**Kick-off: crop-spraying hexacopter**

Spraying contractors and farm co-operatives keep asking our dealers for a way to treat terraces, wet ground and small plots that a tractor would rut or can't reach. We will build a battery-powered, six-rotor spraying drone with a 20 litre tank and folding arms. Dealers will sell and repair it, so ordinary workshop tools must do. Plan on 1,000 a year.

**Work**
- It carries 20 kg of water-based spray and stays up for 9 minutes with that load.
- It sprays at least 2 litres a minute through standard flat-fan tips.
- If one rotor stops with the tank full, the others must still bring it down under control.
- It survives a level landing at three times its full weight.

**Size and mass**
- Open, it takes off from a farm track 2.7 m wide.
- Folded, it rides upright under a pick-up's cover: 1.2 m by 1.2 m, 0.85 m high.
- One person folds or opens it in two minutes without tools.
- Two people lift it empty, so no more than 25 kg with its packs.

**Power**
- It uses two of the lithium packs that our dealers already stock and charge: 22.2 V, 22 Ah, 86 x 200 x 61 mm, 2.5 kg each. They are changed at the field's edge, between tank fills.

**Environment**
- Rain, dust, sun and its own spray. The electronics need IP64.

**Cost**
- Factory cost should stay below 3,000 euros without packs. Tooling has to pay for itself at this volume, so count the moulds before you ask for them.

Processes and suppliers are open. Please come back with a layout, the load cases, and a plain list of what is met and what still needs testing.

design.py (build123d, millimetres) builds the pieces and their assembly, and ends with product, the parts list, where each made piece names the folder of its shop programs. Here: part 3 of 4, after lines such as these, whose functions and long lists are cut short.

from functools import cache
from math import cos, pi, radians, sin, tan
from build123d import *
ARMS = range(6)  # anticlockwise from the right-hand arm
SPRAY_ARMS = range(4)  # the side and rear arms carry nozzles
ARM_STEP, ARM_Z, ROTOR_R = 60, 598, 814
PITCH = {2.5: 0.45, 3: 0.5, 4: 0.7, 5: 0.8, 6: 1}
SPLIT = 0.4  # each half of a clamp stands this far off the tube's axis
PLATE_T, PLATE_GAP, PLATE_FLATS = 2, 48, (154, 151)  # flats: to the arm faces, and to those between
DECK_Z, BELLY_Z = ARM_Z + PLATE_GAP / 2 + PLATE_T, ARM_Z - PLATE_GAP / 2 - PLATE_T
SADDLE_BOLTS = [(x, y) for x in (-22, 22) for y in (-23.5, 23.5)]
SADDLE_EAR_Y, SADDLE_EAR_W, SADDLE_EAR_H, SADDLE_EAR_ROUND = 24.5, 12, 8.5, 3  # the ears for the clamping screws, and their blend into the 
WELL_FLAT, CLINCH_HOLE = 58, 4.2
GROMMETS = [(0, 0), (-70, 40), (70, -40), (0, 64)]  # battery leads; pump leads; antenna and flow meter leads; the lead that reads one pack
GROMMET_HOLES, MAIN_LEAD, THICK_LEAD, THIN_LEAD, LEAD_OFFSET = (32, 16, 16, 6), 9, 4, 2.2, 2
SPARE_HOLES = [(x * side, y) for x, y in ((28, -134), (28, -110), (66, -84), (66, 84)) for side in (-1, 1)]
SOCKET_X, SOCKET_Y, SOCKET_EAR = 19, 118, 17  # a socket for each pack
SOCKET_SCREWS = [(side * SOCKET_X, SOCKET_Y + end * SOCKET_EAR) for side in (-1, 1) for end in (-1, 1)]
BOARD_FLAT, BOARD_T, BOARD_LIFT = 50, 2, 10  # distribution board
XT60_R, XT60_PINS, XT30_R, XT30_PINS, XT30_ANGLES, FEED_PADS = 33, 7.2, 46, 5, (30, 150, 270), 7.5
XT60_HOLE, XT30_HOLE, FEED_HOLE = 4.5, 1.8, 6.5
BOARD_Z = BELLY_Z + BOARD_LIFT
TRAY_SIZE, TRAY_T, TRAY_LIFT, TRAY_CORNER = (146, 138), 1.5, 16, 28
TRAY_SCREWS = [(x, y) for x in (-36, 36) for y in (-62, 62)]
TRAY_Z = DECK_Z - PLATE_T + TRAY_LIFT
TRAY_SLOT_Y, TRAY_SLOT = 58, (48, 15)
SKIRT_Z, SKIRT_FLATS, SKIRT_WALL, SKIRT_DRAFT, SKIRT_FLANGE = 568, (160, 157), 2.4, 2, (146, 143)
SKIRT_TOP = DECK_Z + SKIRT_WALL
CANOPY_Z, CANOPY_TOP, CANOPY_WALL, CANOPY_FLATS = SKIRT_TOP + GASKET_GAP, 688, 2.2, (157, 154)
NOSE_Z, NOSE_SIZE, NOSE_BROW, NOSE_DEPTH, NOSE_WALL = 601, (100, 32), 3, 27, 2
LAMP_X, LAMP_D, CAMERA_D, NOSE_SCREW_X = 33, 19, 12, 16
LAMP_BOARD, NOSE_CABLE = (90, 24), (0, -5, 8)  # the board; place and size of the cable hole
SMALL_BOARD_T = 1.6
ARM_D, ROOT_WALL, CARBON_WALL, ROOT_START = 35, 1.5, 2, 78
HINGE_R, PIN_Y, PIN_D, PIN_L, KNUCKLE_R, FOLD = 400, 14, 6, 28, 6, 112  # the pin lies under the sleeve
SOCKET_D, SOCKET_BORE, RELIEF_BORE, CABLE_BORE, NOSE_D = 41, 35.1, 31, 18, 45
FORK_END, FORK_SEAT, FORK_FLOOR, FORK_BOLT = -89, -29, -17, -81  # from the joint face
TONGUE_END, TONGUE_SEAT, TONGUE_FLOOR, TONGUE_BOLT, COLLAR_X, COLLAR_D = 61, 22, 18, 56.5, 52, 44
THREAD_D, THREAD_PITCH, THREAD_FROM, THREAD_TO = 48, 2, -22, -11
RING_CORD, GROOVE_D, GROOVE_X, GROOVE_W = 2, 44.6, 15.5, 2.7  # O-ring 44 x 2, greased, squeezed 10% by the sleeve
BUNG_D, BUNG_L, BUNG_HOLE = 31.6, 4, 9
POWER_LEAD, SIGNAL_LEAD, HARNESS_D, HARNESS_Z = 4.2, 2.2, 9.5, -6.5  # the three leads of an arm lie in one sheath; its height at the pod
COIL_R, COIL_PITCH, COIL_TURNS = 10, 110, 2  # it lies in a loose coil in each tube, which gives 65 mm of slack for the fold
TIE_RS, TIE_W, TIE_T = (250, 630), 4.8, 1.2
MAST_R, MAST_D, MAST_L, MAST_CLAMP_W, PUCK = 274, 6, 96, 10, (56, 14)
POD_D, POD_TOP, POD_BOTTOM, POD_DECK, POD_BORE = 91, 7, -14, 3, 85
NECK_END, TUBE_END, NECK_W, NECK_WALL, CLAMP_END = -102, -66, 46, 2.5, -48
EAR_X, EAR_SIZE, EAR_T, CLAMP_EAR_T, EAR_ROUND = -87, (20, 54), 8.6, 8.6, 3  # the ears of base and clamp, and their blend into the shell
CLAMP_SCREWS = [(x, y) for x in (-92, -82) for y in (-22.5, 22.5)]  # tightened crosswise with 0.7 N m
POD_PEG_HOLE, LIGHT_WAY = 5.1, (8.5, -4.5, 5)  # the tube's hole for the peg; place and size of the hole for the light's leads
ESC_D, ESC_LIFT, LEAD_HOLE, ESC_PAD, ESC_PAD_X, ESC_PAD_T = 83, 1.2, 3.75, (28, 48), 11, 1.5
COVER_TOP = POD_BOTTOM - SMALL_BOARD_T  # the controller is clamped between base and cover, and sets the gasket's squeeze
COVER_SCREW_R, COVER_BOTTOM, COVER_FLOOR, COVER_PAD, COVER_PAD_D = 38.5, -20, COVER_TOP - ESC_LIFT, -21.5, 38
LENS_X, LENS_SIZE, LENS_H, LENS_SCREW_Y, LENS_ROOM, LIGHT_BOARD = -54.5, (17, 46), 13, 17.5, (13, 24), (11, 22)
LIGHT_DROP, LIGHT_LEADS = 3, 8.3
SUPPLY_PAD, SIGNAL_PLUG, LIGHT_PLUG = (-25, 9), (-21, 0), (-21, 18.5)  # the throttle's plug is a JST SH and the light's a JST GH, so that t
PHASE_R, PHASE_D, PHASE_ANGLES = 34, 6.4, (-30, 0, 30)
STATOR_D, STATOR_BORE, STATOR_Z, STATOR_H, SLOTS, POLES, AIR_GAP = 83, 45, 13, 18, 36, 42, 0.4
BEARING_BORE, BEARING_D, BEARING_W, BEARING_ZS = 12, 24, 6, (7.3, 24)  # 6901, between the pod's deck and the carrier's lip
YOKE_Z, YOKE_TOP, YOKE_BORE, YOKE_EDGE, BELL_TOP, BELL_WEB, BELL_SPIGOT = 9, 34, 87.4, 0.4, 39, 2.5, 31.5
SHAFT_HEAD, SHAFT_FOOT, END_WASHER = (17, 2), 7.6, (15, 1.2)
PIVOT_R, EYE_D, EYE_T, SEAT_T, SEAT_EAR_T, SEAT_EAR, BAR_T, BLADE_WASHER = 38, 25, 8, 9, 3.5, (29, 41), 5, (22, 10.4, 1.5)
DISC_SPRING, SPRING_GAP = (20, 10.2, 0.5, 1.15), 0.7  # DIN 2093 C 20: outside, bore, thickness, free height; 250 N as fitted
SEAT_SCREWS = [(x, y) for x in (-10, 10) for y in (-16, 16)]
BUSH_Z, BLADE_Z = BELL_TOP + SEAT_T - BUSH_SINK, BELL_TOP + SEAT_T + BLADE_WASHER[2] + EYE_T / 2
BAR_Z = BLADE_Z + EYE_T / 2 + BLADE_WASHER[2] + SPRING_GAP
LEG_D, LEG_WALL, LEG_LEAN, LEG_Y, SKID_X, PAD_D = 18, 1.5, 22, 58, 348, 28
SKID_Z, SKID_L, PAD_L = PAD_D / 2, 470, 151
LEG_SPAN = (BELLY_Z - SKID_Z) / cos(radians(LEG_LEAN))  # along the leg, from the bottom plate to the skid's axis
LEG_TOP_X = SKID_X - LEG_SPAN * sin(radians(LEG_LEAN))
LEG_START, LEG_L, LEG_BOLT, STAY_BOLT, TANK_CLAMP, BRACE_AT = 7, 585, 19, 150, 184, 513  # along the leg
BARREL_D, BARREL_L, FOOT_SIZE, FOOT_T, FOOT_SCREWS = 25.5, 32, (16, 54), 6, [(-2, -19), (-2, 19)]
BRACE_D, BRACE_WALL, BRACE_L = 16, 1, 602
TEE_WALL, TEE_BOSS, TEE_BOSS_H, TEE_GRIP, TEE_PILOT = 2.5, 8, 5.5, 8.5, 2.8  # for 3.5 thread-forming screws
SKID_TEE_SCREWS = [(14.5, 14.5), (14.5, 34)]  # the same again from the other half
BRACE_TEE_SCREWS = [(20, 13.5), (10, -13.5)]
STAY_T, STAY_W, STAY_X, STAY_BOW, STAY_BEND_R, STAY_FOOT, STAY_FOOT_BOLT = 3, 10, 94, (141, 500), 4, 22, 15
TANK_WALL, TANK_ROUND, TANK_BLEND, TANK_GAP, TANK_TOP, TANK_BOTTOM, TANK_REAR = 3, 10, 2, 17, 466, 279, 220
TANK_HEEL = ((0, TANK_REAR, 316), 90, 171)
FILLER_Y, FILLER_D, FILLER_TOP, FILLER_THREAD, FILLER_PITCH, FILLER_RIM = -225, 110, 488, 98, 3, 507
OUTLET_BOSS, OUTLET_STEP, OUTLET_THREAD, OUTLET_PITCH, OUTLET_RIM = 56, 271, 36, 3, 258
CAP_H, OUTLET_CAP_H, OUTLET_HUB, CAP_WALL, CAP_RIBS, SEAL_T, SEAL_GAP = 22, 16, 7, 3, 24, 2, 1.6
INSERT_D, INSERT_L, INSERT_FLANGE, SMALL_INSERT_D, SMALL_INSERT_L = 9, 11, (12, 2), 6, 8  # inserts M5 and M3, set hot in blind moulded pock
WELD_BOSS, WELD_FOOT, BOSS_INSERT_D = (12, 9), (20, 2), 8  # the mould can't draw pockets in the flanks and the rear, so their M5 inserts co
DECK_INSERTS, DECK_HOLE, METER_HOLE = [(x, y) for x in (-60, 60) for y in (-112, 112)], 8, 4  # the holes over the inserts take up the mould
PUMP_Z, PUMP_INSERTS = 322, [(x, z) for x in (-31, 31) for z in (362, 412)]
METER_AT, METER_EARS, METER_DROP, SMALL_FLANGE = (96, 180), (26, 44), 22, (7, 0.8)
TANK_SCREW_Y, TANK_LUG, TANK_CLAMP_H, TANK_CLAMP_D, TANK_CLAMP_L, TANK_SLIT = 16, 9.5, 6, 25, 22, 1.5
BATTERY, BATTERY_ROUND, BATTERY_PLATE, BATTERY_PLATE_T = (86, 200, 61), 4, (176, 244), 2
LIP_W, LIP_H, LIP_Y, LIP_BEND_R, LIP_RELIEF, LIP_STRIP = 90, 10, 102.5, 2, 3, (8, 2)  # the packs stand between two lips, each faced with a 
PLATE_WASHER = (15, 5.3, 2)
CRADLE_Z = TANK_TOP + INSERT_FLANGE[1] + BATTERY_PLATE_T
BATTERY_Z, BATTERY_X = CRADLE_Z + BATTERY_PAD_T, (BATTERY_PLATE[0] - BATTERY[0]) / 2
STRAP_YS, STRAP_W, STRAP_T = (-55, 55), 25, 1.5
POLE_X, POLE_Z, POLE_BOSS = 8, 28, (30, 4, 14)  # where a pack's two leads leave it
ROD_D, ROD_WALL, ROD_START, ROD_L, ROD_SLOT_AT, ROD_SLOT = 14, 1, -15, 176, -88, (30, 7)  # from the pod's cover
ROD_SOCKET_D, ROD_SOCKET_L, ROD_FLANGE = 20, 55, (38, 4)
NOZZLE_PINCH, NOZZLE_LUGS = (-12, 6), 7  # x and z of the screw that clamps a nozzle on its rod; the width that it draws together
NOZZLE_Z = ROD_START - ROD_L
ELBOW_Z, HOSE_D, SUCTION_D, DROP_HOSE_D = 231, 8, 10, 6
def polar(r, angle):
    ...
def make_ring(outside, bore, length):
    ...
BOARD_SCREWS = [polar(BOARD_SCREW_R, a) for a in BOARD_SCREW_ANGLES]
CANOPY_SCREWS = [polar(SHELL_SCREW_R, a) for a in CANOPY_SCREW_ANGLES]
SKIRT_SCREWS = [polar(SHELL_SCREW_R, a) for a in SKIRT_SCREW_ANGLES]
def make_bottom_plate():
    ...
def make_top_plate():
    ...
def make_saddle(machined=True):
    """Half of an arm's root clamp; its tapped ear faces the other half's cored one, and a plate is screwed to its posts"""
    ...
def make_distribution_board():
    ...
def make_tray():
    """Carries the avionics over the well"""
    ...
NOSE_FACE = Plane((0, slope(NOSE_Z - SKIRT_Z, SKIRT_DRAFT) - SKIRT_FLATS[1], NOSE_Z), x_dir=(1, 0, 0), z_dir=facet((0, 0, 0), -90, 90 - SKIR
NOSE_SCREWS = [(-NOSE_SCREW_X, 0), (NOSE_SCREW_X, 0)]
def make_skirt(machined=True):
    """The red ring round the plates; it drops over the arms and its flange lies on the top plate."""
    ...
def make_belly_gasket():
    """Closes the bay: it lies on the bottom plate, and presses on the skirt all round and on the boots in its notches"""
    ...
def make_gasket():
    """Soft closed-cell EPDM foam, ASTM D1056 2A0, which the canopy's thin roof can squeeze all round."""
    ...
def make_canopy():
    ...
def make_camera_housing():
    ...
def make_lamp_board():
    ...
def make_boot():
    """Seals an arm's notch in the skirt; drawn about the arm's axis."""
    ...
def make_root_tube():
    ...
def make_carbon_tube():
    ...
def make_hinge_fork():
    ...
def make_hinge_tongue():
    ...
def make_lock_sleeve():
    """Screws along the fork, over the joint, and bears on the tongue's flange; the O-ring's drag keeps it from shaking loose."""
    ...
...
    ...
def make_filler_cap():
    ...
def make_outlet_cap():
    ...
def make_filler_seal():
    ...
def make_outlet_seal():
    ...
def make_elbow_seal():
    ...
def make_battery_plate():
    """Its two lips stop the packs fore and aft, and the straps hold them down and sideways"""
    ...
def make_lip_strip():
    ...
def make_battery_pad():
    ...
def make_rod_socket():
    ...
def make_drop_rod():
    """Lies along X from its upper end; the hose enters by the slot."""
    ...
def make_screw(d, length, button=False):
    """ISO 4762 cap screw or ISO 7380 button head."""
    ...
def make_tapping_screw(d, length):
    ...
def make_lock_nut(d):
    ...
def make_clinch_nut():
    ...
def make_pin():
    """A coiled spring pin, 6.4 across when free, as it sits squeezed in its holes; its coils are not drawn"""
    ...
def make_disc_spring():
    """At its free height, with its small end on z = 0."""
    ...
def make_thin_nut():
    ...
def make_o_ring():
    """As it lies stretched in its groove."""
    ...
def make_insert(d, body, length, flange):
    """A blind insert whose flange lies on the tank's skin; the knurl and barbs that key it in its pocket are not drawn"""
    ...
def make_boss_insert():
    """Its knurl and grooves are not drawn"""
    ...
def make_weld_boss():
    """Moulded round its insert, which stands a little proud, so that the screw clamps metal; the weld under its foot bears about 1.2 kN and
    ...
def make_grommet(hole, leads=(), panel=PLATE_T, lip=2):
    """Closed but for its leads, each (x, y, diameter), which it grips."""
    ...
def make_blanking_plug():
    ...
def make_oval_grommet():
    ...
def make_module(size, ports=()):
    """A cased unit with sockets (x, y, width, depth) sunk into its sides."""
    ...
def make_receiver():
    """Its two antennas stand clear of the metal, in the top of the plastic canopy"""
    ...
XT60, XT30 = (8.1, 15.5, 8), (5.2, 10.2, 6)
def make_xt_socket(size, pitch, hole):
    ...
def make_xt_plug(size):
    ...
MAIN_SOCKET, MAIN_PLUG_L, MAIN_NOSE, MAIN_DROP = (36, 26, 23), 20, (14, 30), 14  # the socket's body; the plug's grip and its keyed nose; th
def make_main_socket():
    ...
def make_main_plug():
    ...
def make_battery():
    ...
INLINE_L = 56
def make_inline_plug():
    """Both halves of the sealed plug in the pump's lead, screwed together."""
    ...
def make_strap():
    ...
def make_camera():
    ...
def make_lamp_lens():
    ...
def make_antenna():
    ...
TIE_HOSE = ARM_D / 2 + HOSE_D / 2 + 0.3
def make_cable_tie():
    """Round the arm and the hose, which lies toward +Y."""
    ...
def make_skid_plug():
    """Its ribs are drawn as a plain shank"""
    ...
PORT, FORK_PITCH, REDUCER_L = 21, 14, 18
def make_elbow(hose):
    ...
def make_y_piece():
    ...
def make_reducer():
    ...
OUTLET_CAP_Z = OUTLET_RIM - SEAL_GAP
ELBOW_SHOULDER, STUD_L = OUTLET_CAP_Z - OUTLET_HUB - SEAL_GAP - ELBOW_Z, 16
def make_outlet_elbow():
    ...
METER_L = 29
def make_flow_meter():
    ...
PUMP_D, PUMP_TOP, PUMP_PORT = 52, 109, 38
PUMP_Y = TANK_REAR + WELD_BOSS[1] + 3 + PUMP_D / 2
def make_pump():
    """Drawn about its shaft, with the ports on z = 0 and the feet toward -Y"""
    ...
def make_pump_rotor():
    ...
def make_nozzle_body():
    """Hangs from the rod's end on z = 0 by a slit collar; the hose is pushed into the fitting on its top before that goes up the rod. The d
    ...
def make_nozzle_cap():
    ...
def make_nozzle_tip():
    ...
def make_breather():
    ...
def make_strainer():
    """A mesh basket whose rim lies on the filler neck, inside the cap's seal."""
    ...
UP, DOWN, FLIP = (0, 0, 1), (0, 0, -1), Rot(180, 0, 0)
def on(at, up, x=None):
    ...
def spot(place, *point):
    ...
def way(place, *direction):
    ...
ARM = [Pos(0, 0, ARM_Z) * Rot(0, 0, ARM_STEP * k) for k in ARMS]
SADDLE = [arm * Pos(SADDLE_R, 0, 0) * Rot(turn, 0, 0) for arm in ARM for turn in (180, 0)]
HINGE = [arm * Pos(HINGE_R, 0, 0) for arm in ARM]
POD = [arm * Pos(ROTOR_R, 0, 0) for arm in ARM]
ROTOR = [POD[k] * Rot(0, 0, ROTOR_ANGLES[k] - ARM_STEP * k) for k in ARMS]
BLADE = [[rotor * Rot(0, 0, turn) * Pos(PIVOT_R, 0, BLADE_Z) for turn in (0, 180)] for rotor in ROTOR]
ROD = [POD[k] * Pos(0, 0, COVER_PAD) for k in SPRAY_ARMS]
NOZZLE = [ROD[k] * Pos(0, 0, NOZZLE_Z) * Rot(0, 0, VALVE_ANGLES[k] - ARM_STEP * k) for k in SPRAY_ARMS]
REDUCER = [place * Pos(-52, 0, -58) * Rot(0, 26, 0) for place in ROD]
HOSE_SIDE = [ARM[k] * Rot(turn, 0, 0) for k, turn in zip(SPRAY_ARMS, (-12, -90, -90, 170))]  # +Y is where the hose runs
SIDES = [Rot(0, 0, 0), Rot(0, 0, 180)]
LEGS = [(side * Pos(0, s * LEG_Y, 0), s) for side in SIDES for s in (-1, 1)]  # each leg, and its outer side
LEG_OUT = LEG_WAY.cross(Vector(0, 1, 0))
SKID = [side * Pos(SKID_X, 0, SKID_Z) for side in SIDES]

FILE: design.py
SKID_TEE = [[leg * on(leg_point(LEG_SPAN), LEG_OUT * s, (0, s, 0)) for s in (1, -1)] for leg, _ in LEGS]
BRACE_TEE = [[leg * on(leg_point(BRACE_AT), (0, s, 0), (-1, 0, 0)) for s in (1, -1)] for leg, _ in LEGS]
CLAMP = [leg * on(leg_point(TANK_CLAMP), LEG_OUT, LEG_WAY) for leg, _ in LEGS]
NOSE, MAST = NOSE_FACE.location, ARM[0] * on((MAST_R, 0, 0), (1, 0, 0), (0, 1, 0))
MAST_TOP = ARM_Z + MAST_FOOT + MAST_L
FILLER, PUMP = Pos(0, FILLER_Y, FILLER_RIM), Pos(0, PUMP_Y, PUMP_Z)
XT60_AT = [Rot(0, 0, ARM_STEP * k) * Pos(XT60_R, 0, BOARD_Z + BOARD_T) for k in ARMS]
XT30_AT = [Rot(0, 0, a) * Pos(XT30_R, 0, BOARD_Z + BOARD_T) for a in XT30_ANGLES]
SOCKETS = [Pos(side * SOCKET_X, SOCKET_Y, BELLY_Z) for side in (-1, 1)]
INLINE = on((-184, 212, 384), (8.5, 7, -55), (55, 0, 8.5))
AVIONICS_Z, HUB_Y = TRAY_Z + TRAY_T, -106
CONTROLLER, POWER_MODULE, RECEIVER, HUB = (46, 72, 20), (38, 53, 14), (41, 51, 13), (56, 26, 16)
MODULE_X = 47
SUCTION_ELBOW = Pos(92, 0, ELBOW_Z) * Rot(0, 0, 90)
METER = under_tank(TANK_HEEL, *METER_AT).location * Pos(0, 0, SMALL_FLANGE[1] + METER_DROP) * FLIP * Rot(0, 0, 90)
PRESSURE_ELBOW = Pos(-168, PUMP_Y, 318) * Rot(0, 0, -90)
SPLITTER = Pos(-182, -20, 268) * Rot(0, -26, 0)
BRANCH = [Pos(194, -24, 366), Pos(-204, -24, 358) * Rot(0, 15, 0)]

if __name__ == "__main__":
    cap = {(d, length): make_screw(d, length) for d, length in ((3, 8), (3, 10), (3, 12), (3, 16), (3, 50), (4, 8), (4, 12), (4, 16), (5, 20), (6, 25))}
    button = {(d, length): make_screw(d, length, True) for d, length in ((3, 6), (3, 8), (3, 10), (4, 12), (4, 30), (4, 35), (5, 10))}
    nut3, nut4, clinch_nut = make_lock_nut(3), make_lock_nut(4), make_clinch_nut()
    saddle, root_tube, boot, fork, tongue, sleeve, pin, carbon_tube = make_saddle(), make_root_tube(), make_boot(), make_hinge_fork(), make_hinge_tongue(), make_lock_sleeve(), make_pin(), make_carbon_tube()
    pod_base, pod_clamp, pod_cover, pod_lens, light_board = make_pod_base(), make_pod_clamp(), make_pod_cover(), make_pod_lens(), make_light_board()
    controller, thermal_pad, carrier, core, winding = make_speed_controller(), make_thermal_pad(), make_stator_carrier(), make_stator_core(), make_stator_winding()
    inner_ring, outer_ring, inner_spacer, outer_spacer = make_ring(15.8, BEARING_BORE, BEARING_W), make_ring(BEARING_D, 16.4, BEARING_W), make_inner_spacer(), make_outer_spacer()
    bell_cap, yoke, magnets, shaft, end_washer = make_bell_cap(), make_yoke(), make_magnet_ring(), make_motor_shaft(), make_ring(END_WASHER[0], 5.3, END_WASHER[1])
    seat, bar, blade_ccw, blade_cw, blade_washer = make_propeller_seat(), make_propeller_bar(), make_blade_ccw(), make_blade_cw(), make_ring(*BLADE_WASHER)
    leg_socket, leg_tube, stay_a, stay_b, brace, skid, skid_pad, skid_plug = make_leg_socket(), make_leg(), make_stay(-1), make_stay(1), make_brace(), make_skid(), make_skid_pad(), make_skid_plug()
    skid_tee, brace_tee_a, brace_tee_b, tank_clamp, tee_screw = make_skid_tee(), make_brace_tee(1), make_brace_tee(-1), make_tank_clamp(), make_tapping_screw(3.5, 13)
    rod_socket, drop_rod, nozzle_body, nozzle_cap, nozzle_tip, reducer = make_rod_socket(), make_drop_rod(), make_nozzle_body(), make_nozzle_cap(), make_nozzle_tip(), make_reducer()
    insert, small_insert = make_insert(5, INSERT_D, INSERT_L, INSERT_FLANGE), make_insert(3, SMALL_INSERT_D, SMALL_INSERT_L, SMALL_FLANGE)
    weld_boss, boss_insert, lip_strip, plate_washer = make_weld_boss(), make_boss_insert(), make_lip_strip(), make_ring(*PLATE_WASHER)
    arm_socket, arm_plug, small_socket, small_plug = make_xt_socket(XT60, XT60_PINS, XT60_HOLE), make_xt_plug(XT60), make_xt_socket(XT30, XT30_PINS, XT30_HOLE), make_xt_plug(XT30)
    grommet = make_grommet(GROMMET_HOLES[1], [(LEAD_OFFSET, LEAD_OFFSET, THICK_LEAD), (-LEAD_OFFSET, -LEAD_OFFSET, THIN_LEAD)])
    phase_grommet, oval_grommet, bung, blanking_plug = make_grommet(PHASE_D, [(0, 0, POWER_LEAD)], POD_DECK, 1.1), make_oval_grommet(), make_lead_bung(), make_blanking_plug()
    main_socket, main_plug, pod_gasket, disc_spring = make_main_socket(), make_main_plug(), make_pod_gasket(), make_disc_spring()
    o_ring, bush, sealing_washer, battery_pad = make_o_ring(), make_pivot_bush(), make_ring(7, 3.2, 0.5), make_battery_pad()
    board_post, tray_post = make_ring(CLINCH_HOLE, 3, BOARD_LIFT), make_ring(CLINCH_HOLE, 3, TRAY_LIFT)
    battery, strap, lamp_lens, nose_screw, cable_tie, y_piece = make_battery(), make_strap(), make_lamp_lens(), make_tapping_screw(2.9, 13), make_cable_tie(), make_y_piece()

    assembly = Compound(children=[
        Pos(0, 0, BELLY_Z) * make_bottom_plate(),  # Bottom plate-1
        Pos(0, 0, DECK_Z - PLATE_T) * make_top_plate(),  # Top plate-1
        *[place * saddle for place in SADDLE],  # Arm saddle
        *[place * Pos(0, -SADDLE_EAR_Y, SPLIT + SADDLE_EAR_H) * cap[4, 16] for place in SADDLE],  # Saddle bolt, thread lock
        *[place * Pos(*p, DECK_Z - ARM_Z) * cap[4, 12] for place in SADDLE for p in SADDLE_BOLTS],  # Saddle screw, thread lock
        *[Pos(*p, DECK_Z - PLATE_T) * FLIP * clinch_nut for p in CANOPY_SCREWS + SKIRT_SCREWS],  # Shell nut
        *[Pos(*p, BELLY_Z) * board_post for p in BOARD_SCREWS],  # Board standoff
        *[Pos(*p, DECK_Z - PLATE_T) * tray_post for p in TRAY_SCREWS],  # Tray standoff
        Pos(*GROMMETS[0], BELLY_Z) * make_grommet(GROMMET_HOLES[0], [(side * FEED_PADS, 0, MAIN_LEAD) for side in (-1, 1)]),  # Large grommet-1
        *[Pos(*p, BELLY_Z) * Rot(0, 0, turn) * grommet for p, turn in zip(GROMMETS[1:3], (0, -90))],  # Small grommet
        Pos(*GROMMETS[3], BELLY_Z) * make_grommet(GROMMET_HOLES[3], [(0, 0, THIN_LEAD)]),  # Sense grommet-1
        *[Pos(*p, BELLY_Z) * blanking_plug for p in SPARE_HOLES],  # Blanking plug
        Pos(0, 0, BELLY_Z + PLATE_T) * make_belly_gasket(),  # Belly gasket-1
        Pos(0, 0, BOARD_Z) * make_distribution_board(),  # Distribution board-1
        *[Pos(*p, BOARD_Z + BOARD_T) * button[3, 6] for p in BOARD_SCREWS],  # Board screw
        *[place * arm_socket for place in XT60_AT],  # Arm socket
        *[place * arm_plug for place in XT60_AT],  # Arm plug
        *[place * small_socket for place in XT30_AT],  # Auxiliary socket
        *[place * small_plug for place in XT30_AT],  # Auxiliary plug
        *[place * main_socket for place in SOCKETS],  # Main socket
        *[place * main_plug for place in SOCKETS],  # Main plug
        *[Pos(*p, BELLY_Z - 3) * FLIP * cap[3, 10] for p in SOCKET_SCREWS],  # Socket screw
        *[Pos(*p, BELLY_Z + PLATE_T) * nut3 for p in SOCKET_SCREWS],  # Socket nut
        Pos(0, 0, TRAY_Z) * make_tray(),  # Avionics tray-1
        *[Pos(0, s * TRAY_SLOT_Y, TRAY_Z) * oval_grommet for s in (-1, 1)],  # Tray grommet
        *[Pos(*p, AVIONICS_Z) * button[3, 6] for p in TRAY_SCREWS],  # Tray screw
        Pos(0, 0, AVIONICS_Z) * make_module(CONTROLLER, [(0, s * CONTROLLER[1] / 2, 36, 6) for s in (-1, 1)]),  # Flight controller-1
        Pos(MODULE_X, 0, AVIONICS_Z) * make_module(POWER_MODULE, [(0, s * POWER_MODULE[1] / 2, 20, 6) for s in (-1, 1)]),  # Power module-1
        Pos(-MODULE_X, 0, AVIONICS_Z) * make_receiver(),  # Radio receiver-1
        Pos(0, HUB_Y, DECK_Z) * make_module(HUB, [(x, HUB[1] / 2, 12, 6) for x in (-15, 0, 15)]),  # Bus hub-1
        make_skirt(),  # Skirt-1
        *[Pos(*p, SKIRT_TOP) * cap[3, 8] for p in SKIRT_SCREWS],  # Skirt screw
        Pos(0, 0, SKIRT_TOP) * make_gasket(),  # Canopy gasket-1
        make_canopy(),  # Canopy-1
        *[Pos(*p, SKIRT_TOP + CANOPY_WALL) * sealing_washer for p in CANOPY_SCREWS],  # Sealing washer
        *[Pos(*p, SKIRT_TOP + CANOPY_WALL + 0.5) * cap[3, 10] for p in CANOPY_SCREWS],  # Canopy screw
        NOSE * make_camera_housing(),  # Camera housing-1
        NOSE * make_lamp_board(),  # Lamp board-1
        NOSE * Pos(0, 1, 0) * make_camera(),  # Camera-1
        *[NOSE * Pos(x, 0, 0) * lamp_lens for x in (-LAMP_X, LAMP_X)],  # Lamp lens
        *[NOSE * Pos(*p, -SKIRT_WALL) * FLIP * nose_screw for p in NOSE_SCREWS],  # Housing screw
        *[arm * Pos(ROOT_START, 0, 0) * root_tube for arm in ARM],  # Root tube
        *[arm * boot for arm in ARM],  # Arm boot
        *[hinge * fork for hinge in HINGE],  # Hinge fork
        *[hinge * tongue for hinge in HINGE],  # Hinge tongue

        *[hinge * Pos(0, PIN_Y, -PIN_L / 2) * pin for hinge in HINGE],  # Hinge pin
        *[hinge * on((GROOVE_X + GROOVE_W / 2, 0, 0), (1, 0, 0)) * o_ring for hinge in HINGE],  # Sleeve O-ring
        *[hinge * sleeve for hinge in HINGE],  # Lock sleeve
        *[hinge * Pos(FORK_BOLT, 0, SOCKET_D / 2) * cap[3, 50] for hinge in HINGE],  # Fork bolt
        *[hinge * Pos(FORK_BOLT, 0, -SOCKET_D / 2) * FLIP * nut3 for hinge in HINGE],  # Fork nut
        *[hinge * Pos(TONGUE_SEAT, 0, 0) * carbon_tube for hinge in HINGE],  # Carbon tube
        *[pod * on((TUBE_END, 0, 0), (-1, 0, 0), (0, -1, 0)) * bung for pod in POD],  # Lead bung
        *[hinge * Pos(TONGUE_BOLT, 0, COLLAR_D / 2) * cap[3, 50] for hinge in HINGE],  # Tongue bolt
        *[hinge * Pos(TONGUE_BOLT, 0, -COLLAR_D / 2) * FLIP * nut3 for hinge in HINGE],  # Tongue nut
        *[hinge * on((TONGUE_BOLT, s * COLLAR_D / 2, 0), (0, s, 0)) * button[3, 6] for hinge in HINGE for s in (-1, 1)],  # Collar screw, thread lock
        MAST * make_mast_clamp(),  # Mast clamp-1
        MAST * Rot(0, 0, PINCH_ANGLE) * on((MAST_PINCH, -PINCH_W / 2, 0), (0, -1, 0)) * cap[3, 16],  # Mast screw-1
        MAST * Rot(0, 0, PINCH_ANGLE) * on((MAST_PINCH, PINCH_W / 2, 0), (0, 1, 0)) * nut3,  # Mast nut-1
        Pos(MAST_R, 0, ARM_Z + MAST_FOOT) * make_mast(),  # Antenna mast-1
        Pos(MAST_R, 0, MAST_TOP) * make_antenna(),  # Positioning antenna-1
        *[pod * pod_base for pod in POD],  # Pod base
        *[pod * Pos(*p, POD_TOP - POD_DECK) * phase_grommet for pod in POD for p in PHASE_HOLES],  # Phase grommet
        *[pod * pod_clamp for pod in POD],  # Pod clamp
        *[pod * Pos(*p, SPLIT + CLAMP_EAR_T) * cap[3, 16] for pod in POD for p in CLAMP_SCREWS],  # Clamp screw, thread lock
        *[pod * pod_cover for pod in POD],  # Pod cover
        *[pod * Pos(0, 0, COVER_TOP) * pod_gasket for pod in POD],  # Pod gasket
        *[pod * Pos(*p, COVER_SEAT) * FLIP * button[3, 10] for pod in POD for p in COVER_SCREWS],  # Cover screw, thread lock
        *[pod * Pos(ESC_PAD_X, 0, COVER_FLOOR) * thermal_pad for pod in POD],  # Thermal pad
        *[pod * Pos(0, 0, COVER_TOP) * controller for pod in POD],  # Speed controller
        *[pod * Pos(LENS_X, 0, POD_BOTTOM) * pod_lens for pod in POD],  # Pod lens
        *[pod * Pos(LENS_X, 0, POD_BOTTOM - LIGHT_DROP + SMALL_BOARD_T) * FLIP * light_board for pod in POD],  # Light board
        *[pod * Pos(*p, POD_BOTTOM - 3) * FLIP * cap[3, 8] for pod in POD for p in LENS_SCREWS],  # Lens screw
        *[pod * carrier for pod in POD],  # Stator carrier
        *[pod * Pos(*p, POD_TOP - POD_DECK) * FLIP * cap[4, 12] for pod in POD for p in CARRIER_SCREWS],  # Motor screw, thread lock
        *[pod * core for pod in POD],  # Motor stator
        *[pod * winding for pod in POD],  # Motor winding
        *[pod * Pos(0, 0, z) * outer_ring for pod in POD for z in BEARING_ZS],  # Bearing outer ring
        *[pod * Pos(0, 0, z) * inner_ring for pod in POD for z in BEARING_ZS],  # Bearing inner ring
        *[pod * Pos(0, 0, BEARING_ZS[0] + BEARING_W) * outer_spacer for pod in POD],  # Outer spacer
        *[pod * Pos(0, 0, BEARING_ZS[0] + BEARING_W) * inner_spacer for pod in POD],  # Inner spacer
        *[rotor * bell_cap for rotor in ROTOR],  # Bell cap
        *[rotor * yoke for rotor in ROTOR],  # Rotor yoke
        *[rotor * magnets for rotor in ROTOR],  # Motor magnets
        *[rotor * shaft for rotor in ROTOR],  # Motor shaft
        *[rotor * Pos(0, 0, BEARING_ZS[0]) * FLIP * end_washer for rotor in ROTOR],  # End washer
        *[rotor * Pos(0, 0, BEARING_ZS[0] - END_WASHER[1]) * FLIP * button[5, 10] for rotor in ROTOR],  # End screw, thread lock
        *[rotor * Pos(0, 0, BELL_TOP) * seat for rotor in ROTOR],  # Propeller seat
        *[rotor * Pos(*p, BELL_TOP + SEAT_EAR_T) * cap[3, 10] for rotor in ROTOR for p in SEAT_SCREWS],  # Seat screw, thread lock
        *[rotor * Pos(*p, BUSH_Z) * bush for rotor in ROTOR for p in PIVOTS],  # Pivot bush
        *[place * blade_ccw for pair in BLADE[0::2] for place in pair],  # Blade CCW
        *[place * blade_cw for pair in BLADE[1::2] for place in pair],  # Blade CW
        *[place * Pos(0, 0, z) * blade_washer for pair in BLADE for place in pair for z in (-EYE_T / 2 - BLADE_WASHER[2], EYE_T / 2)],  # Friction washer
        *[rotor * Pos(*p, BAR_Z + (DISC_SPRING[3] - SPRING_GAP) / 2) * disc_spring for rotor in ROTOR for p in PIVOTS],  # Disc spring
        *[rotor * Pos(0, 0, BAR_Z) * bar for rotor in ROTOR],  # Propeller bar
        *[rotor * Pos(*p, BAR_Z + BAR_T) * cap[6, 25] for rotor in ROTOR for p in PIVOTS],  # Blade bolt, thread lock
        *[place * rod_socket for place in ROD],  # Rod socket
        *[place * Pos(*p, -ROD_FLANGE[1]) * FLIP * button[3, 8] for place in ROD for p in ROD_SCREWS],  # Rod screw, thread lock
        *[place * on((0, 0, ROD_START), (-1, 0, 0), DOWN) * drop_rod for place in ROD],  # Drop rod
        *[place * nozzle_body for place in NOZZLE],  # Nozzle body
        *[place * nozzle_cap for place in NOZZLE],  # Nozzle cap
        *[place * nozzle_tip for place in NOZZLE],  # Nozzle tip
        *[place * on((NOZZLE_PINCH[0], -NOZZLE_LUGS / 2, NOZZLE_PINCH[1]), (0, -1, 0)) * cap[3, 12] for place in NOZZLE],  # Nozzle screw
        *[place * on((NOZZLE_PINCH[0], NOZZLE_LUGS / 2, NOZZLE_PINCH[1]), (0, 1, 0), UP) * nut3 for place in NOZZLE],  # Nozzle nut
        *[place * reducer for place in REDUCER],  # Hose reducer
        *[place * Pos(r, 0, 0) * cable_tie for place in HOSE_SIDE for r in TIE_RS],  # Cable tie
        *[leg * Pos(leg_point(0)) * leg_socket for leg, _ in LEGS],  # Leg socket
        *[leg * Pos(LEG_TOP_X + x, y, BELLY_Z + PLATE_T) * cap[4, 8] for leg, _ in LEGS for x, y in FOOT_SCREWS],  # Foot screw, thread lock
        *[leg * on(leg_point(LEG_START), LEG_WAY, -LEG_OUT) * leg_tube for leg, _ in LEGS],  # Leg
        *[leg * on(leg_point(LEG_BOLT) + Vector(0, s * LEG_BOLT_SEAT), (0, s, 0)) * button[4, 35] for leg, s in LEGS],  # Leg bolt
        *[leg * on(leg_point(LEG_BOLT) - Vector(0, s * LEG_BOLT_SEAT), (0, -s, 0)) * nut4 for leg, s in LEGS],  # Leg nut
        *[leg * Pos(0, s * LEG_D / 2, 0) * stay_a for leg, s in LEGS[0::2]],  # Stay A
        *[leg * Pos(0, s * LEG_D / 2, 0) * stay_b for leg, s in LEGS[1::2]],  # Stay B
        *[leg * on(leg_point(STAY_BOLT) + Vector(0, s * (LEG_D / 2 + STAY_T)), (0, s, 0)) * button[4, 30] for leg, s in LEGS],  # Stay bolt
        *[leg * on(leg_point(STAY_BOLT) - Vector(0, s * LEG_D / 2), (0, -s, 0)) * nut4 for leg, s in LEGS],  # Stay nut
        *[leg * Pos(STAY_X, s * (LEG_D / 2 + STAY_FOOT_BOLT), BELLY_Z - STAY_T) * FLIP * button[4, 12] for leg, s in LEGS],  # Stay screw
        *[leg * Pos(STAY_X, s * (LEG_D / 2 + STAY_FOOT_BOLT), BELLY_Z + PLATE_T) * nut4 for leg, s in LEGS],  # Stay foot nut
        *[on((-BRACE_L / 2, y, leg_point(BRACE_AT).Z), (1, 0, 0), (0, 1, 0)) * brace for y in (-LEG_Y, LEG_Y)],  # Cross brace
        *[pair[0] * brace_tee_a for pair in BRACE_TEE],  # Brace tee A
        *[pair[1] * brace_tee_b for pair in BRACE_TEE],  # Brace tee B
        *[pair[0] * Pos(*p, TEE_BOSS_H) * tee_screw for pair in BRACE_TEE for p in BRACE_TEE_SCREWS],  # Brace screw
        *[place * on((0, -SKID_L / 2, 0), (0, 1, 0)) * skid for place in SKID],  # Skid
        *[place * skid_tee for pair in SKID_TEE for place in pair],  # Skid tee
        *[place * Pos(*p, TEE_BOSS_H) * tee_screw for pair in SKID_TEE for place in pair for p in SKID_TEE_SCREWS],  # Skid screw
        *[place * on((0, s * (SKID_L / 2 - PAD_L), 0), (0, s, 0)) * skid_pad for place in SKID for s in (-1, 1)],  # Skid pad
        *[place * on((0, s * SKID_L / 2, 0), (0, s, 0)) * skid_plug for place in SKID for s in (-1, 1)],  # Skid plug
        make_tank(),  # Tank-1
        *[plane.location * weld_boss for plane in tank_bosses()],  # Tank boss
        *[plane.location * boss_insert for plane in tank_bosses()],  # Boss insert
        *[plane.location * insert for plane in tank_inserts()],  # Tank insert
        *[plane.location * small_insert for plane in small_inserts()],  # Small insert
        *[place * tank_clamp for place in CLAMP],  # Tank clamp
        *[place * Pos(*p, TANK_CLAMP_H) * cap[5, 20] for place in CLAMP for p in TANK_SCREWS],  # Tank screw
        FILLER * make_strainer(),  # Strainer-1
        FILLER * Pos(0, 0, SEAL_GAP) * make_filler_cap(),  # Filler cap-1
        FILLER * Pos(0, 0, SEAL_GAP - SEAL_T) * make_filler_seal(),  # Filler seal-1
        FILLER * Pos(0, 0, SEAL_GAP) * make_breather(),  # Breather-1
        Pos(0, 0, OUTLET_CAP_Z) * FLIP * make_outlet_cap(),  # Outlet cap-1
        Pos(0, 0, OUTLET_CAP_Z) * make_outlet_seal(),  # Outlet seal-1
        Pos(0, 0, ELBOW_Z) * make_outlet_elbow(),  # Outlet elbow-1
        Pos(0, 0, ELBOW_Z + ELBOW_SHOULDER) * make_elbow_seal(),  # Elbow seal-1
        Pos(0, 0, OUTLET_CAP_Z) * make_thin_nut(),  # Elbow nut-1
        SUCTION_ELBOW * make_elbow(SUCTION_D),  # Suction elbow-1
        METER * make_flow_meter(),  # Flow meter-1
        *[METER * Pos(0, y, METER_DROP - 2.5) * FLIP * button[3, 8] for y in METER_EARS],  # Meter screw
        PUMP * make_pump(),  # Pump-1
        PUMP * make_pump_rotor(),  # Pump rotor-1
        *[on((x, TANK_REAR + WELD_BOSS[1] + 4, z), (0, 1, 0)) * button[5, 10] for x, z in PUMP_INSERTS],  # Pump screw
        INLINE * make_inline_plug(),  # Pump plug-1
        PRESSURE_ELBOW * make_elbow(HOSE_D),  # Pressure elbow-1
        *[place * y_piece for place in (SPLITTER, *BRANCH)],  # Y piece
        Pos(0, 0, CRADLE_Z - BATTERY_PLATE_T) * make_battery_plate(),  # Battery plate-1
        *[Pos(*p, CRADLE_Z) * plate_washer for p in DECK_INSERTS],  # Plate washer
        *[Pos(*p, CRADLE_Z + PLATE_WASHER[2]) * button[5, 10] for p in DECK_INSERTS],  # Plate screw
        *[Pos(s * BATTERY_X, 0, CRADLE_Z) * battery_pad for s in (-1, 1)],  # Battery pad
        *[side * Pos(0, LIP_Y, CRADLE_Z + LIP_H) * lip_strip for side in SIDES],  # Lip strip
        *[Pos(s * BATTERY_X, 0, BATTERY_Z) * battery for s in (-1, 1)],  # Battery
        *[Pos(0, y, CRADLE_Z) * strap for y in STRAP_YS],  # Battery strap
    ])

    # ------------------------------------------------------------ leads and hoses
    HERE, RED, BLACK, GREY, HOSE = Pos(), "red rubber", "black rubber", "dark grey rubber", "#ecebe6 plastic"

    def via(body, place, *points):
        """Points in the coordinates of a place; a point with six numbers has its own direction."""
        return [(body, Vector(spot(place, *p[:3])), Vector(way(place, *p[3:])) if p[3:] else None) for p in points]

    def cable(d, finish, *runs):
        stops, through = [stop for run in runs for stop in run], []
        for i, (body, at, heading) in enumerate(stops):
            steps = [(b[1] - a[1]).normalized() for a, b in zip(stops[max(i - 1, 0):], stops[max(i - 1, 0) + 1:i + 2])]
            through.append([body, list(at), [round(v, 4) for v in (heading or sum(steps, Vector())).normalized()]])
        return {"d": d, "finish": finish, "through": through}

    def backward(run):
        return [(body, at, -heading) for body, at, heading in run[::-1]]

    def coil(start, y, z):
        """The harness's turns along a tube, which begin and end on its -Y side; y and z place a lead in the sheath."""
        for i in range(4 * COIL_TURNS + 1):
            (across, high), swing = polar(COIL_R, 180 + 90 * i), polar(COIL_R * pi / 2 if 0 < i < 4 * COIL_TURNS else 0, 270 + 90 * i)
            yield start + COIL_PITCH / 4 * i, y + across, z + high, COIL_PITCH / 4, *swing

    def down_the_arm(k, y=0, z=0):
        """From the mouth of the root tube, clear of the plain shanks of both bolts, through the hinge's bore and the bung, and through the pod's wall."""
        return (via("frame", ARM[k], *coil(HINGE_R + FORK_BOLT - COIL_TURNS * COIL_PITCH, y, z), (HINGE_R + FORK_FLOOR, y - 3, z, 1, 0, 0))
                + via(f"arm {k + 1}", ARM[k], (HINGE_R + TONGUE_FLOOR, y - 3, z, 1, 0, 0), *coil(HINGE_R + TONGUE_BOLT, y, z))
                + via(f"arm {k + 1}", POD[k], *[(x, y, z + HARNESS_Z, 1, 0, 0) for x in (TUBE_END - BUNG_L - 1, 1 - POD_BORE / 2)]))

    def along_the_arm(k):
        """On the left arm the ties hold the hose on the outside of the fold, so it crosses over the hinge, where folding slackens it."""
        before, after = ([(HINGE_R - 70, 36, 0)], [(HINGE_R + 80, 38, 0)]) if k != 3 else ([(HINGE_R - 75, 22, -20), (HINGE_R - 15, 8, -32)], [(HINGE_R + 30, 9, -31), (HINGE_R + 110, 22, -14)])
        return (via("frame", HOSE_SIDE[k], (TIE_RS[0], TIE_HOSE, 0, 1, 0, 0), *before) + via(f"arm {k + 1}", HOSE_SIDE[k], *after, (TIE_RS[1], TIE_HOSE, 0, 1, 0, 0))
                + via(f"arm {k + 1}", REDUCER[k], (-REDUCER_L - 15, 0, 0, 1, 0, 0), (-8, 0, 0, 1, 0, 0)))

    def port(place, y, top=1, into=1):
        """Inside a socket of a Y piece, and just outside it."""
        return via("frame", place, *[(0, y, top * z, 0, 0, -top * into) for z in (PORT + 4, PORT - 7)[::into]])

    pcb, plug, small, lead_z = POD_BOTTOM, 2.5 * XT60[2], 2.5 * XT30[2], AVIONICS_Z + 10
    rear, front, under, main_z = CONTROLLER[1] / 2 - 3, 3 - CONTROLLER[1] / 2, TRAY_Z - 6, BELLY_Z - MAIN_DROP
    socket_y, plug_y, pole_z, link_r = SOCKET_Y - MAIN_SOCKET[1] / 2, SOCKET_Y + MAIN_SOCKET[1] / 2 + MAIN_PLUG_L, BATTERY_Z + POLE_Z, SOCKET_X + POLE_X
    pump_leads = ((THICK_LEAD, 1), (THIN_LEAD, -1))

    def over_the_tray(x, side):
        return via("frame", HERE, (x, side * 44, under, 0, side, 0), (x, side * TRAY_SLOT_Y, TRAY_Z + 4, 0, 0, 1), (x, side * 46, lead_z + 3, 0, -side, 0), (x, side * rear, lead_z, 0, -side, 0))

    # Main rail: two 6S packs in series, 44.4 V; 110 A in loaded hover, 215 A at the drives' rated torque, and 360 A for seconds, where the controllers limit it.
    #   Each pack's two 16 mm2 leads end in one keyed anti-spark plug, which fits either socket and only the right way round; pulling one is the hard stop.
    #   A fixed link joins the sockets' outer poles, and 16 mm2 leads run from their inner poles to the distribution board.
    #   A thin lead from the link, behind a 10 kOhm resistor at the socket, gives the flight controller one pack's voltage; the power module reports that of both.
    #   It goes negative while only the other pack is plugged in, so the controller's input must bear that.
    #   Each pack has its own protection; there is no main fuse, which would stop all six rotors in flight.
    #   Six XT60 sockets, 12 AWG leads in a sheath inside the arms: speed controllers, 18 A in hover, 60 A for seconds; three phase leads from each to its stator.
    #   Three XT30 sockets, each behind a fuse: power module, pump (1.4 A) and bus hub.
    # 5 V rail, 3 A, from the power module: flight controller, and from it the receiver, antenna and flow meter.
    # 12 V rail, 2 A, from the bus hub: lamp board and camera, whose video goes on from the hub to the receiver. Each speed controller feeds its light board with 12 V.
    # The flight controller's outputs M1 to M6 go to the speed controllers and P1 to the pump; the transmitter disarms them.
    # Signal leads and the leads from the XT30 sockets have two or more cores; each is drawn as one cable, without its small plugs
    cables = [
        *[cable(MAIN_LEAD, finish, via("frame", Pos(pole * POLE_X, 0, 0), (s * BATTERY_X, BATTERY[1] / 2 + POLE_BOSS[1], pole_z, 0, 1, 0), (s * (BATTERY_X - 9), plug_y + 2, pole_z, -s * 0.25, 1, 0),
                                       (s * (SOCKET_X + 6), plug_y + 31, (pole_z + main_z) / 2, -s * 0.25, 0, 1), (s * SOCKET_X, plug_y, main_z, 0, -1, 0))) for s in (-1, 1) for pole, finish in ((-1, RED), (1, BLACK))],
        cable(MAIN_LEAD, BLACK, via("frame", HERE, (-link_r, socket_y, main_z, 0, -1, 0), (-link_r - 2, socket_y - 22, main_z + 1, 0, -1, 0), (0, socket_y - link_r - 24, main_z + 2, 1, 0, 0),
                                    (link_r + 2, socket_y - 22, main_z + 1, 0, 1, 0), (link_r, socket_y, main_z, 0, 1, 0))),
        cable(THIN_LEAD, GREY, via("frame", HERE, (-link_r, socket_y, main_z + 8, 0, -1, 0), (-15, socket_y - 17, main_z + 3), (*GROMMETS[3], 568, *UP), (*GROMMETS[3], 590, *UP)), over_the_tray(0, 1)[1:]),
        *[cable(MAIN_LEAD, finish, via("frame", HERE, (s * (SOCKET_X - POLE_X), socket_y, main_z, 0, -1, 0), (s * FEED_PADS, 58, BELLY_Z - 28, 0, -1, 0), (s * FEED_PADS, 29, BELLY_Z - 28, 0, -1, 0),
                                       (s * FEED_PADS, 0, BELLY_Z + 1, *UP), (s * FEED_PADS, 0, BOARD_Z, *UP))) for s, finish in ((1, RED), (-1, BLACK))],
        *[cable(POWER_LEAD, finish, via("frame", XT60_AT[k], *[(x, s * XT60_PINS / 2, plug + z, *heading) for x, z, heading in ((0, 0, UP), (14, 14, (1, 0, 0)))]), down_the_arm(k, s * (POWER_LEAD / 2 + 0.05), -0.9),
                via(f"arm {k + 1}", POD[k], (*hole, pcb, 0.45, 0.6 * s, -0.65))) for k in ARMS for s, hole, finish in zip((-1, 1), SUPPLY_HOLES, (RED, BLACK))],
        *[cable(SIGNAL_LEAD, GREY, backward(over_the_tray(x, 1)), via("frame", ARM[k], (14, -9, under - ARM_Z, 1, 0, 0), (50, -10, 16)), down_the_arm(k, 0, 2.4),
                via(f"arm {k + 1}", POD[k], (-30, 0, -4, 1, 0, 0), (*SIGNAL_PLUG, pcb + 1, *DOWN))) for k, x in zip(ARMS, (15, -9, 9, -15, -3, 3))],
        *[cable(HARNESS_D, BLACK, down_the_arm(k)) for k in ARMS],  # the sheath round those three
        *[cable(POWER_LEAD, finish, via(f"arm {k + 1}", POD[k], (*p, pcb, *UP), (*p, STATOR_Z - 3, *UP))) for k in ARMS for p, finish in zip(PHASE_HOLES, (RED, BLACK, "yellow rubber"))],
        *[cable(1, finish, via(f"arm {k + 1}", POD[k], (LIGHT_PLUG[0], LIGHT_PLUG[1] + 0.6 * s, pcb + 1, *UP), (-27, 15 + s, -5), *[(x, LIGHT_WAY[0] + 0.6 * s, LIGHT_WAY[1], -1, 0, 0) for x in (-39, LAMP_WALL)], *round_the_harness,
                               (LENS_X, s * LIGHT_LEADS, POD_BOTTOM - LIGHT_DROP + SMALL_BOARD_T, 0, min(s, 0), -1))) for k in ARMS for s, finish, round_the_harness in ((1, RED, []), (-1, BLACK, [(LENS_X, 6, -11), (LENS_X, -2, -13, 0, -1, 0)]))],
        cable(3.5, RED, via("frame", XT30_AT[0], (0, 0, small, *UP)), via("frame", HERE, (32, 32, under - 2, -0.3, 1, 0.3), (19, TRAY_SLOT_Y, TRAY_Z + 2, 0, 0.2, 1), (34, 54, lead_z + 2, 1, -0.6, 0), (MODULE_X, POWER_MODULE[1] / 2 - 3, lead_z - 3, 0, -1, 0))),
        cable(2.5, RED, via("frame", HERE, (MODULE_X, 3 - POWER_MODULE[1] / 2, lead_z - 3, 0, -1, 0), (31, -52, lead_z - 3, -1, 0, 0), (15, front, lead_z - 3, 0, 1, 0))),
        cable(2.5, GREY, via("frame", HERE, (-MODULE_X, 3 - RECEIVER[1] / 2, lead_z - 3, 0, -1, 0), (-31, -52, lead_z - 3, 1, 0, 0), (-15, front, lead_z - 3, 0, 1, 0))),
        cable(3.5, RED, via("frame", XT30_AT[2], (0, 0, small, *UP)), via("frame", HERE, (0, -47, 614, 0, -0.1, 1), (0, -66, under - 1, 0, -1, 0), (0, HUB_Y + 10, under, 0, -1, 0))),
        cable(2.2, GREY, via("frame", HERE, (15, HUB_Y + 10, under, 0, 1, 0), (12, -70, under, 0, 1, 0), (10, -TRAY_SLOT_Y, TRAY_Z + 3, 0, 0.5, 1), (10, -44, lead_z + 2, 0, 1, 0), (10, front, lead_z + 2, 0, 1, 0))),
        cable(2, GREY, via("frame", HERE, (-20, HUB_Y + 10, under, 0, 1, 0), (-18, -70, under, 0, 1, 0), (-18, -TRAY_SLOT_Y, TRAY_Z + 3, -0.2, 0.2, 1), (-38, -50, lead_z + 2, -1, 0.4, 0), (-MODULE_X - 8, 3 - RECEIVER[1] / 2, lead_z - 3, 0, 1, 0))),
        *[cable(2, finish, via("frame", HERE, (-15 + x, HUB_Y + 10, under, 0, 1, 0), (-12 + x, -58, under, 0, 1, 0), (-9 + x, -48, 621, *DOWN), (-6 + x, -60, 608, 0, -1, -0.2)), via("frame", NOSE, (x, NOSE_CABLE[1], -20, *UP), (x, NOSE_CABLE[1], end, *UP))) for x, end, finish in ((-2.6, SMALL_BOARD_T, RED), (2.6, SMALL_BOARD_T, BLACK), (0, NOSE_DEPTH - 13, GREY))],
        *[cable(d, BLACK, start, via("frame", Pos(s * LEAD_OFFSET, s * LEAD_OFFSET, 0), (*GROMMETS[1], 590, *DOWN), (*GROMMETS[1], 568, *DOWN), (-78, 62, 548), (-104, 130, 530), (-162, 196, 456)), via("frame", INLINE, (1.5 * s, 0, 0, *UP)))
          for (d, s), start in zip(pump_leads, (via("frame", XT30_AT[1], (0, 0, small, *UP), (16, 0, small + 14, 1, 0, 0)), backward(over_the_tray(-6, 1)) + via("frame", HERE, (-20, 24, under - 2, -1, 0, -0.2), (-55, 36, 612))))],
        *[cable(d, BLACK, via("frame", INLINE, (1.5 * s, 0, INLINE_L, *UP)), via("frame", Pos(0, s * LEAD_OFFSET, s * LEAD_OFFSET), (-150, 232, 293), (-120, 238, 314), (-100, 243, 370)),
                via("frame", PUMP, *[(x, 0, 78 + s * LEAD_OFFSET, 1, 0, 0) for x in (-60, -PUMP_D / 2)])) for d, s in pump_leads],
        cable(THICK_LEAD, BLACK, via("frame", HERE, (MAST_R - 12, 4, MAST_TOP, *DOWN), (MAST_R - 14, 8, 660), (MAST_R - 16, 20, 618), (MAST_R - 36, 12, 578), (190, -4, 560), (116, -14, 556), (86, -32, 554)),
              via("frame", Pos(LEAD_OFFSET, -LEAD_OFFSET, 0), (*GROMMETS[2], 570, *UP), (*GROMMETS[2], 584, *UP)), via("frame", HERE, (46, -26, 614), (18, -26, under - 2)), over_the_tray(4, -1)),
        cable(THIN_LEAD, BLACK, via("frame", METER, (0, -17, 5, 0, -1, 0)), via("frame", HERE, (150, 175, 305), (192, 125, 350), (178, 100, 440), (130, 96, 520), (84, 40, 550), (68, -20, 555)),
              via("frame", Pos(-LEAD_OFFSET, LEAD_OFFSET, 0), (*GROMMETS[2], 570, *UP), (*GROMMETS[2], 584, *UP)), via("frame", HERE, (42, -24, 612), (14, -22, under - 2)), over_the_tray(-3, -1)),
        # suction: outlet, elbow, flow meter, pump
        cable(SUCTION_D, HOSE, via("frame", HERE, (PORT - 10, 0, ELBOW_Z, 1, 0, 0)), via("frame", SUCTION_ELBOW, (0, PORT - 10, 0, 0, -1, 0))),
        cable(SUCTION_D, HOSE, via("frame", SUCTION_ELBOW, (PORT - 10, 0, 0, 1, 0, 0), (PORT + 6, 0, 0, 1, 0, 0)), via("frame", METER, (10 - METER_L, 0, -3, 1, 0, 0))),
        cable(SUCTION_D, HOSE, via("frame", METER, (METER_L - 10, 0, -3, 1, 0, 0), (METER_L + 2, 0, -3, 1, 0, 0)), via("frame", PUMP, (PUMP_PORT + 4, 0, 0, -1, 0, 0), (PUMP_PORT - 10, 0, 0, -1, 0, 0))),
        # pressure: pump, elbow, splitter, a branch on each side, four nozzles
        cable(HOSE_D, HOSE, via("frame", PUMP, (10 - PUMP_PORT, 0, 0, -1, 0, 0)), via("frame", PRESSURE_ELBOW, (0, PORT + 6, 0, 0, -1, 0), (0, PORT - 10, 0, 0, -1, 0))),
        cable(HOSE_D, HOSE, via("frame", PRESSURE_ELBOW, (PORT - 10, 0, 0, 1, 0, 0), (PORT + 6, 0, 0, 1, 0, 0)), via("frame", HERE, (-190, 120, 320), (-203, 22, 322, 0, -1, 0)), port(SPLITTER, FORK_PITCH / 2)),
        cable(HOSE_D, HOSE, port(SPLITTER, -FORK_PITCH / 2, 1, -1), port(BRANCH[1], 0, -1)),
        cable(HOSE_D, HOSE, port(SPLITTER, 0, -1, -1), via("frame", HERE, (-125, -30, 202), (-69, -40, 189, 1, 0, 0), (56, -50, 225), (137, -45, 283), (178, -30, 312)), port(BRANCH[0], 0, -1)),
        *[cable(HOSE_D, HOSE, port(branch, -FORK_PITCH / 2, 1, -1), via("frame", HERE, (s * 172, -28, 445), (s * 146, -18, 520), (s * 165, -2, 556), (s * 208, 17, 584)), along_the_arm(k)) for k, s, branch in ((0, 1, BRANCH[0]), (3, -1, BRANCH[1]))],
        *[cable(HOSE_D, HOSE, port(branch, FORK_PITCH / 2, 1, -1), via("frame", HERE, (s * 180, -8, 440), (s * 172, 55, 505), (s * 125, 130, 548), (s * 110, 182, 570)), along_the_arm(k)) for k, s, branch in ((1, 1, BRANCH[0]), (2, -1, BRANCH[1]))],
        *[cable(DROP_HOSE_D, HOSE, via(f"arm {k + 1}", REDUCER[k], (8, 0, 0, 1, 0, 0), (REDUCER_L + 2, 0, 0, 1, 0, 0)), via(f"arm {k + 1}", ROD[k], (-6, 0, ROD_SLOT_AT, 0.5, 0, -0.87), (0, 0, ROD_SLOT_AT - 25, *DOWN), (0, 0, NOZZLE_Z + 4, *DOWN))) for k in SPRAY_ARMS],
    ]

    # ------------------------------------------------------------ pieces
    def made(material, finish, **more):
        return {"material": material, "finish": finish, **more}

    def unit(name, finish, grams, material="plastic", **more):
        return {"bought": name, "finish": finish, "material": material, "grams": grams, **more}

    def thread(male, d, start, end, pitch=None):
        return {"male": male, "d": d, "pitch": pitch or PITCH[d], "from": list(start), "to": list(end)}

    ALU, CAST, NYLON, SHEET = "aluminium 6061-T6", "aluminium A380", "PA6-GF30", "aluminium 5052-H32"
    ANODISED, PAINTED, PLASTIC, SHELL = "#1c1c1e anodised", "#202022 paint", "black plastic", "#e5301e plastic"
    MOTOR, NOZZLE_UNIT, PUMP_UNIT = "frameless outrunner motor 8318, 100 rpm/V, 44.4 V, 3000 W", "flat fan spray nozzle 110-015 with diaphragm drip valve and 6 mm push-in inlet, for a 14 mm lance", "brushless motor 44.4 V 60 W with diaphragm pump head, 5 L/min, 3.5 bar, and its controller"
    BOSS_UNIT = "polyethylene spin-weld boss, moulded round a blind stainless M5 thread"
    own = {
        "Bottom plate": made(ALU, "#3a3a3c anodised"), "Top plate": made(ALU, "#3a3a3c anodised"), "Arm saddle": made(CAST, PAINTED), "Avionics tray": made(ALU, ANODISED),
        "Distribution board": made("FR4", "black plastic"), "Speed controller": made("FR4", "green plastic"), "Lamp board": made("FR4", "white plastic"), "Light board": made("FR4", "white plastic"),
        "Skirt": made("ASA", SHELL), "Canopy": made("ASA", SHELL), "Canopy gasket": made("foam", "black rubber"), "Belly gasket": made("rubber EPDM", "black rubber"), "Camera housing": made("ASA", PLASTIC),
        "Root tube": made(ALU, ANODISED), "Arm boot": made("rubber EPDM", "black rubber"), "Hinge tongue": made(ALU, ANODISED),

        **{name: made(ALU, ANODISED, threads=[thread(male, THREAD_D, (THREAD_FROM, 0, 0), (THREAD_TO, 0, 0), THREAD_PITCH)]) for name, male in (("Hinge fork", True), ("Lock sleeve", False))},
        "Mast clamp": made(NYLON, PLASTIC), "Antenna mast": made("aluminium 7075-T6", ANODISED), "Lead bung": made("rubber EPDM", "black rubber"),
        "Pod base": made(CAST, PAINTED), "Pod clamp": made(CAST, PAINTED), "Pod cover": made(CAST, PAINTED), "Pod gasket": made("rubber EPDM", "black rubber"), "Pod lens": made("acrylic", "#e2e0da plastic"),
        "Stator carrier": made(ALU, "aluminium"), "Outer spacer": made(ALU, "aluminium"), "Inner spacer": made("stainless steel 303", "stainless steel"),
        "Bell cap": made(CAST, PAINTED), "Rotor yoke": made("mild steel S235", PAINTED), "Motor shaft": made("stainless steel 303", "stainless steel"),
        "Propeller seat": made(ALU, ANODISED), "Pivot bush": made("stainless steel 303", "stainless steel"), "Propeller bar": made(SHEET, ANODISED), "Blade CCW": made(NYLON, "#242426 plastic"), "Blade CW": made(NYLON, "#242426 plastic"),
        "Rod socket": made(NYLON, PLASTIC), "Drop rod": made(ALU, ANODISED),
        "Leg socket": made(CAST, PAINTED), "Leg": made(ALU, ANODISED), "Stay A": made(SHEET, ANODISED), "Stay B": made(SHEET, ANODISED), "Cross brace": made(ALU, ANODISED),
        "Brace tee A": made(NYLON, PLASTIC), "Brace tee B": made(NYLON, PLASTIC), "Skid": made(ALU, ANODISED), "Skid tee": made(NYLON, PLASTIC), "Skid pad": made("rubber EPDM", "#6a6a68 rubber"),
        "Tank": made("HDPE", "#e6e6e6 plastic", threads=[thread(True, FILLER_THREAD, (0, FILLER_Y, FILLER_RIM), (0, FILLER_Y, FILLER_TOP + 1), FILLER_PITCH), thread(True, OUTLET_THREAD, (0, 0, OUTLET_RIM), (0, 0, OUTLET_STEP - 1), OUTLET_PITCH)]),
        "Tank clamp": made("aluminium 6063-T6", ANODISED),
        "Filler cap": made("PP", "#1488dc plastic", threads=[thread(False, FILLER_THREAD, (0, 0, CAP_WALL - CAP_H), (0, 0, -SEAL_GAP), FILLER_PITCH)]),
        "Outlet cap": made("PP", "white plastic", threads=[thread(False, OUTLET_THREAD, (0, 0, CAP_WALL - OUTLET_CAP_H), (0, 0, -SEAL_GAP), OUTLET_PITCH)]),
        "Filler seal": made("rubber EPDM", "black rubber"), "Outlet seal": made("rubber EPDM", "black rubber"), "Elbow seal": made("rubber EPDM", "black rubber"), "Battery plate": made(SHEET, ANODISED), "Battery pad": made("rubber EPDM", "black rubber"),
    }
    # Every screw into metal is locked: by a lock nut, by thread lock, or next to ASA, acrylic and polyethylene, which that attacks, by a nylon patch; the names say it only for some
    standard = {
        "ISO4762 M3x8": ["Skirt screw", "Lens screw"], "ISO4762 M3x10": ["Socket screw", "Canopy screw", "Seat screw, thread lock"], "ISO4762 M3x12": ["Nozzle screw"],
        "ISO4762 M3x16": ["Clamp screw, thread lock", "Mast screw"], "ISO4762 M3x50": ["Fork bolt", "Tongue bolt"], "ISO4762 M4x8": ["Foot screw, thread lock"],
        "ISO4762 M4x12": ["Motor screw, thread lock", "Saddle screw, thread lock"], "ISO4762 M4x16": ["Saddle bolt, thread lock"], "ISO4762 M5x20": ["Tank screw"], "ISO4762 M6x25": ["Blade bolt, thread lock"],
        "ISO7380 M3x6": ["Board screw", "Tray screw", "Collar screw, thread lock"], "ISO7380 M3x8": ["Rod screw, thread lock", "Meter screw"], "ISO7380 M3x10": ["Cover screw, thread lock"], "ISO7380 M4x12": ["Stay screw"],
        "ISO7380 M4x30": ["Stay bolt"], "ISO7380 M4x35": ["Leg bolt"], "ISO7380 M5x10": ["End screw, thread lock", "Plate screw", "Pump screw"], "TAPPING 2.9x13": ["Housing screw"], "TAPPING 3.5x13": ["Brace screw", "Skid screw"],
        "ISO10511 M3": ["Socket nut", "Fork nut", "Tongue nut", "Mast nut", "Nozzle nut"], "ISO10511 M4": ["Leg nut", "Stay nut", "Stay foot nut"], "ISO4035 M12x1.5": ["Elbow nut"],
        "CLINCH M3": ["Shell nut"], "STANDOFF M3x10": ["Board standoff"], "STANDOFF M3x16": ["Tray standoff"], "BEARING 6901": ["Bearing outer ring", "Bearing inner ring"],
    }
    units = {
        "Carbon tube": unit("roll-wrapped carbon fibre tube 35 x 31, cut and drilled to order", "#2a2a2c plastic", 105, "carbon fibre"),
        "Motor stator": unit(MOTOR, "steel", 215, "electrical steel"), "Motor winding": unit(MOTOR, "copper", 110, "copper"), "Motor magnets": unit(MOTOR, "nickel", 58, "neodymium"),
        "Thermal pad": unit("thermal pad 1.5 mm, 3 W/mK, die-cut", "light blue rubber", 6, "silicone"),
        "End washer": unit("DIN 9021 M5 washer, stainless", "stainless steel", 1.4, "stainless steel 304"), "Plate washer": unit("DIN 7349 M5 heavy washer, stainless", "stainless steel", 2.4, "stainless steel 304"),
        "Friction washer": unit("nylon washer 10.4 x 22 x 1.5", "black plastic", 0.5, "PA6"),
        "Disc spring": unit("disc spring DIN 2093 C 20, 20 x 10.2 x 0.5, stainless", "stainless steel", 0.9, "stainless spring steel 301", flexible=True),
        "Hinge pin": unit("coiled spring pin ISO 8750 6 x 28, stainless", "stainless steel", 3.8, "stainless spring steel 301"),
        "Sleeve O-ring": {"bought": "ORING 44x2", "finish": "black rubber", "material": "rubber EPDM"}, "Sealing washer": {"bought": "NYLON M3"},
        "Phase grommet": unit("open grommet for a 6.4 hole", "black rubber", 0.2, "rubber"), "Tray grommet": unit("oval grommet for a 48 x 15 slot", "black rubber", 1, "rubber"),
        "Large grommet": unit("sealing grommet for a 32 hole and two leads of 9", "black rubber", 4, "rubber EPDM"), "Small grommet": unit("split sealing grommet for a 16 hole and leads of 4 and 2.2", "black rubber", 1.5, "rubber EPDM"),
        "Sense grommet": unit("sealing grommet for a 6 hole and a lead of 2.2", "black rubber", 0.3, "rubber EPDM"),
        "Blanking plug": unit("blanking plug for a 4.5 hole", "black rubber", 0.1, "rubber EPDM"), "Pump plug": unit("sealed in-line plug and socket, 4 poles, 5 A, IP67", "black plastic", 9),
        "Arm socket": unit("XT60 board socket, 60 A", "#e8a317 plastic", 3.5), "Arm plug": unit("XT60 plug, 60 A", "#e8a317 plastic", 3.5),
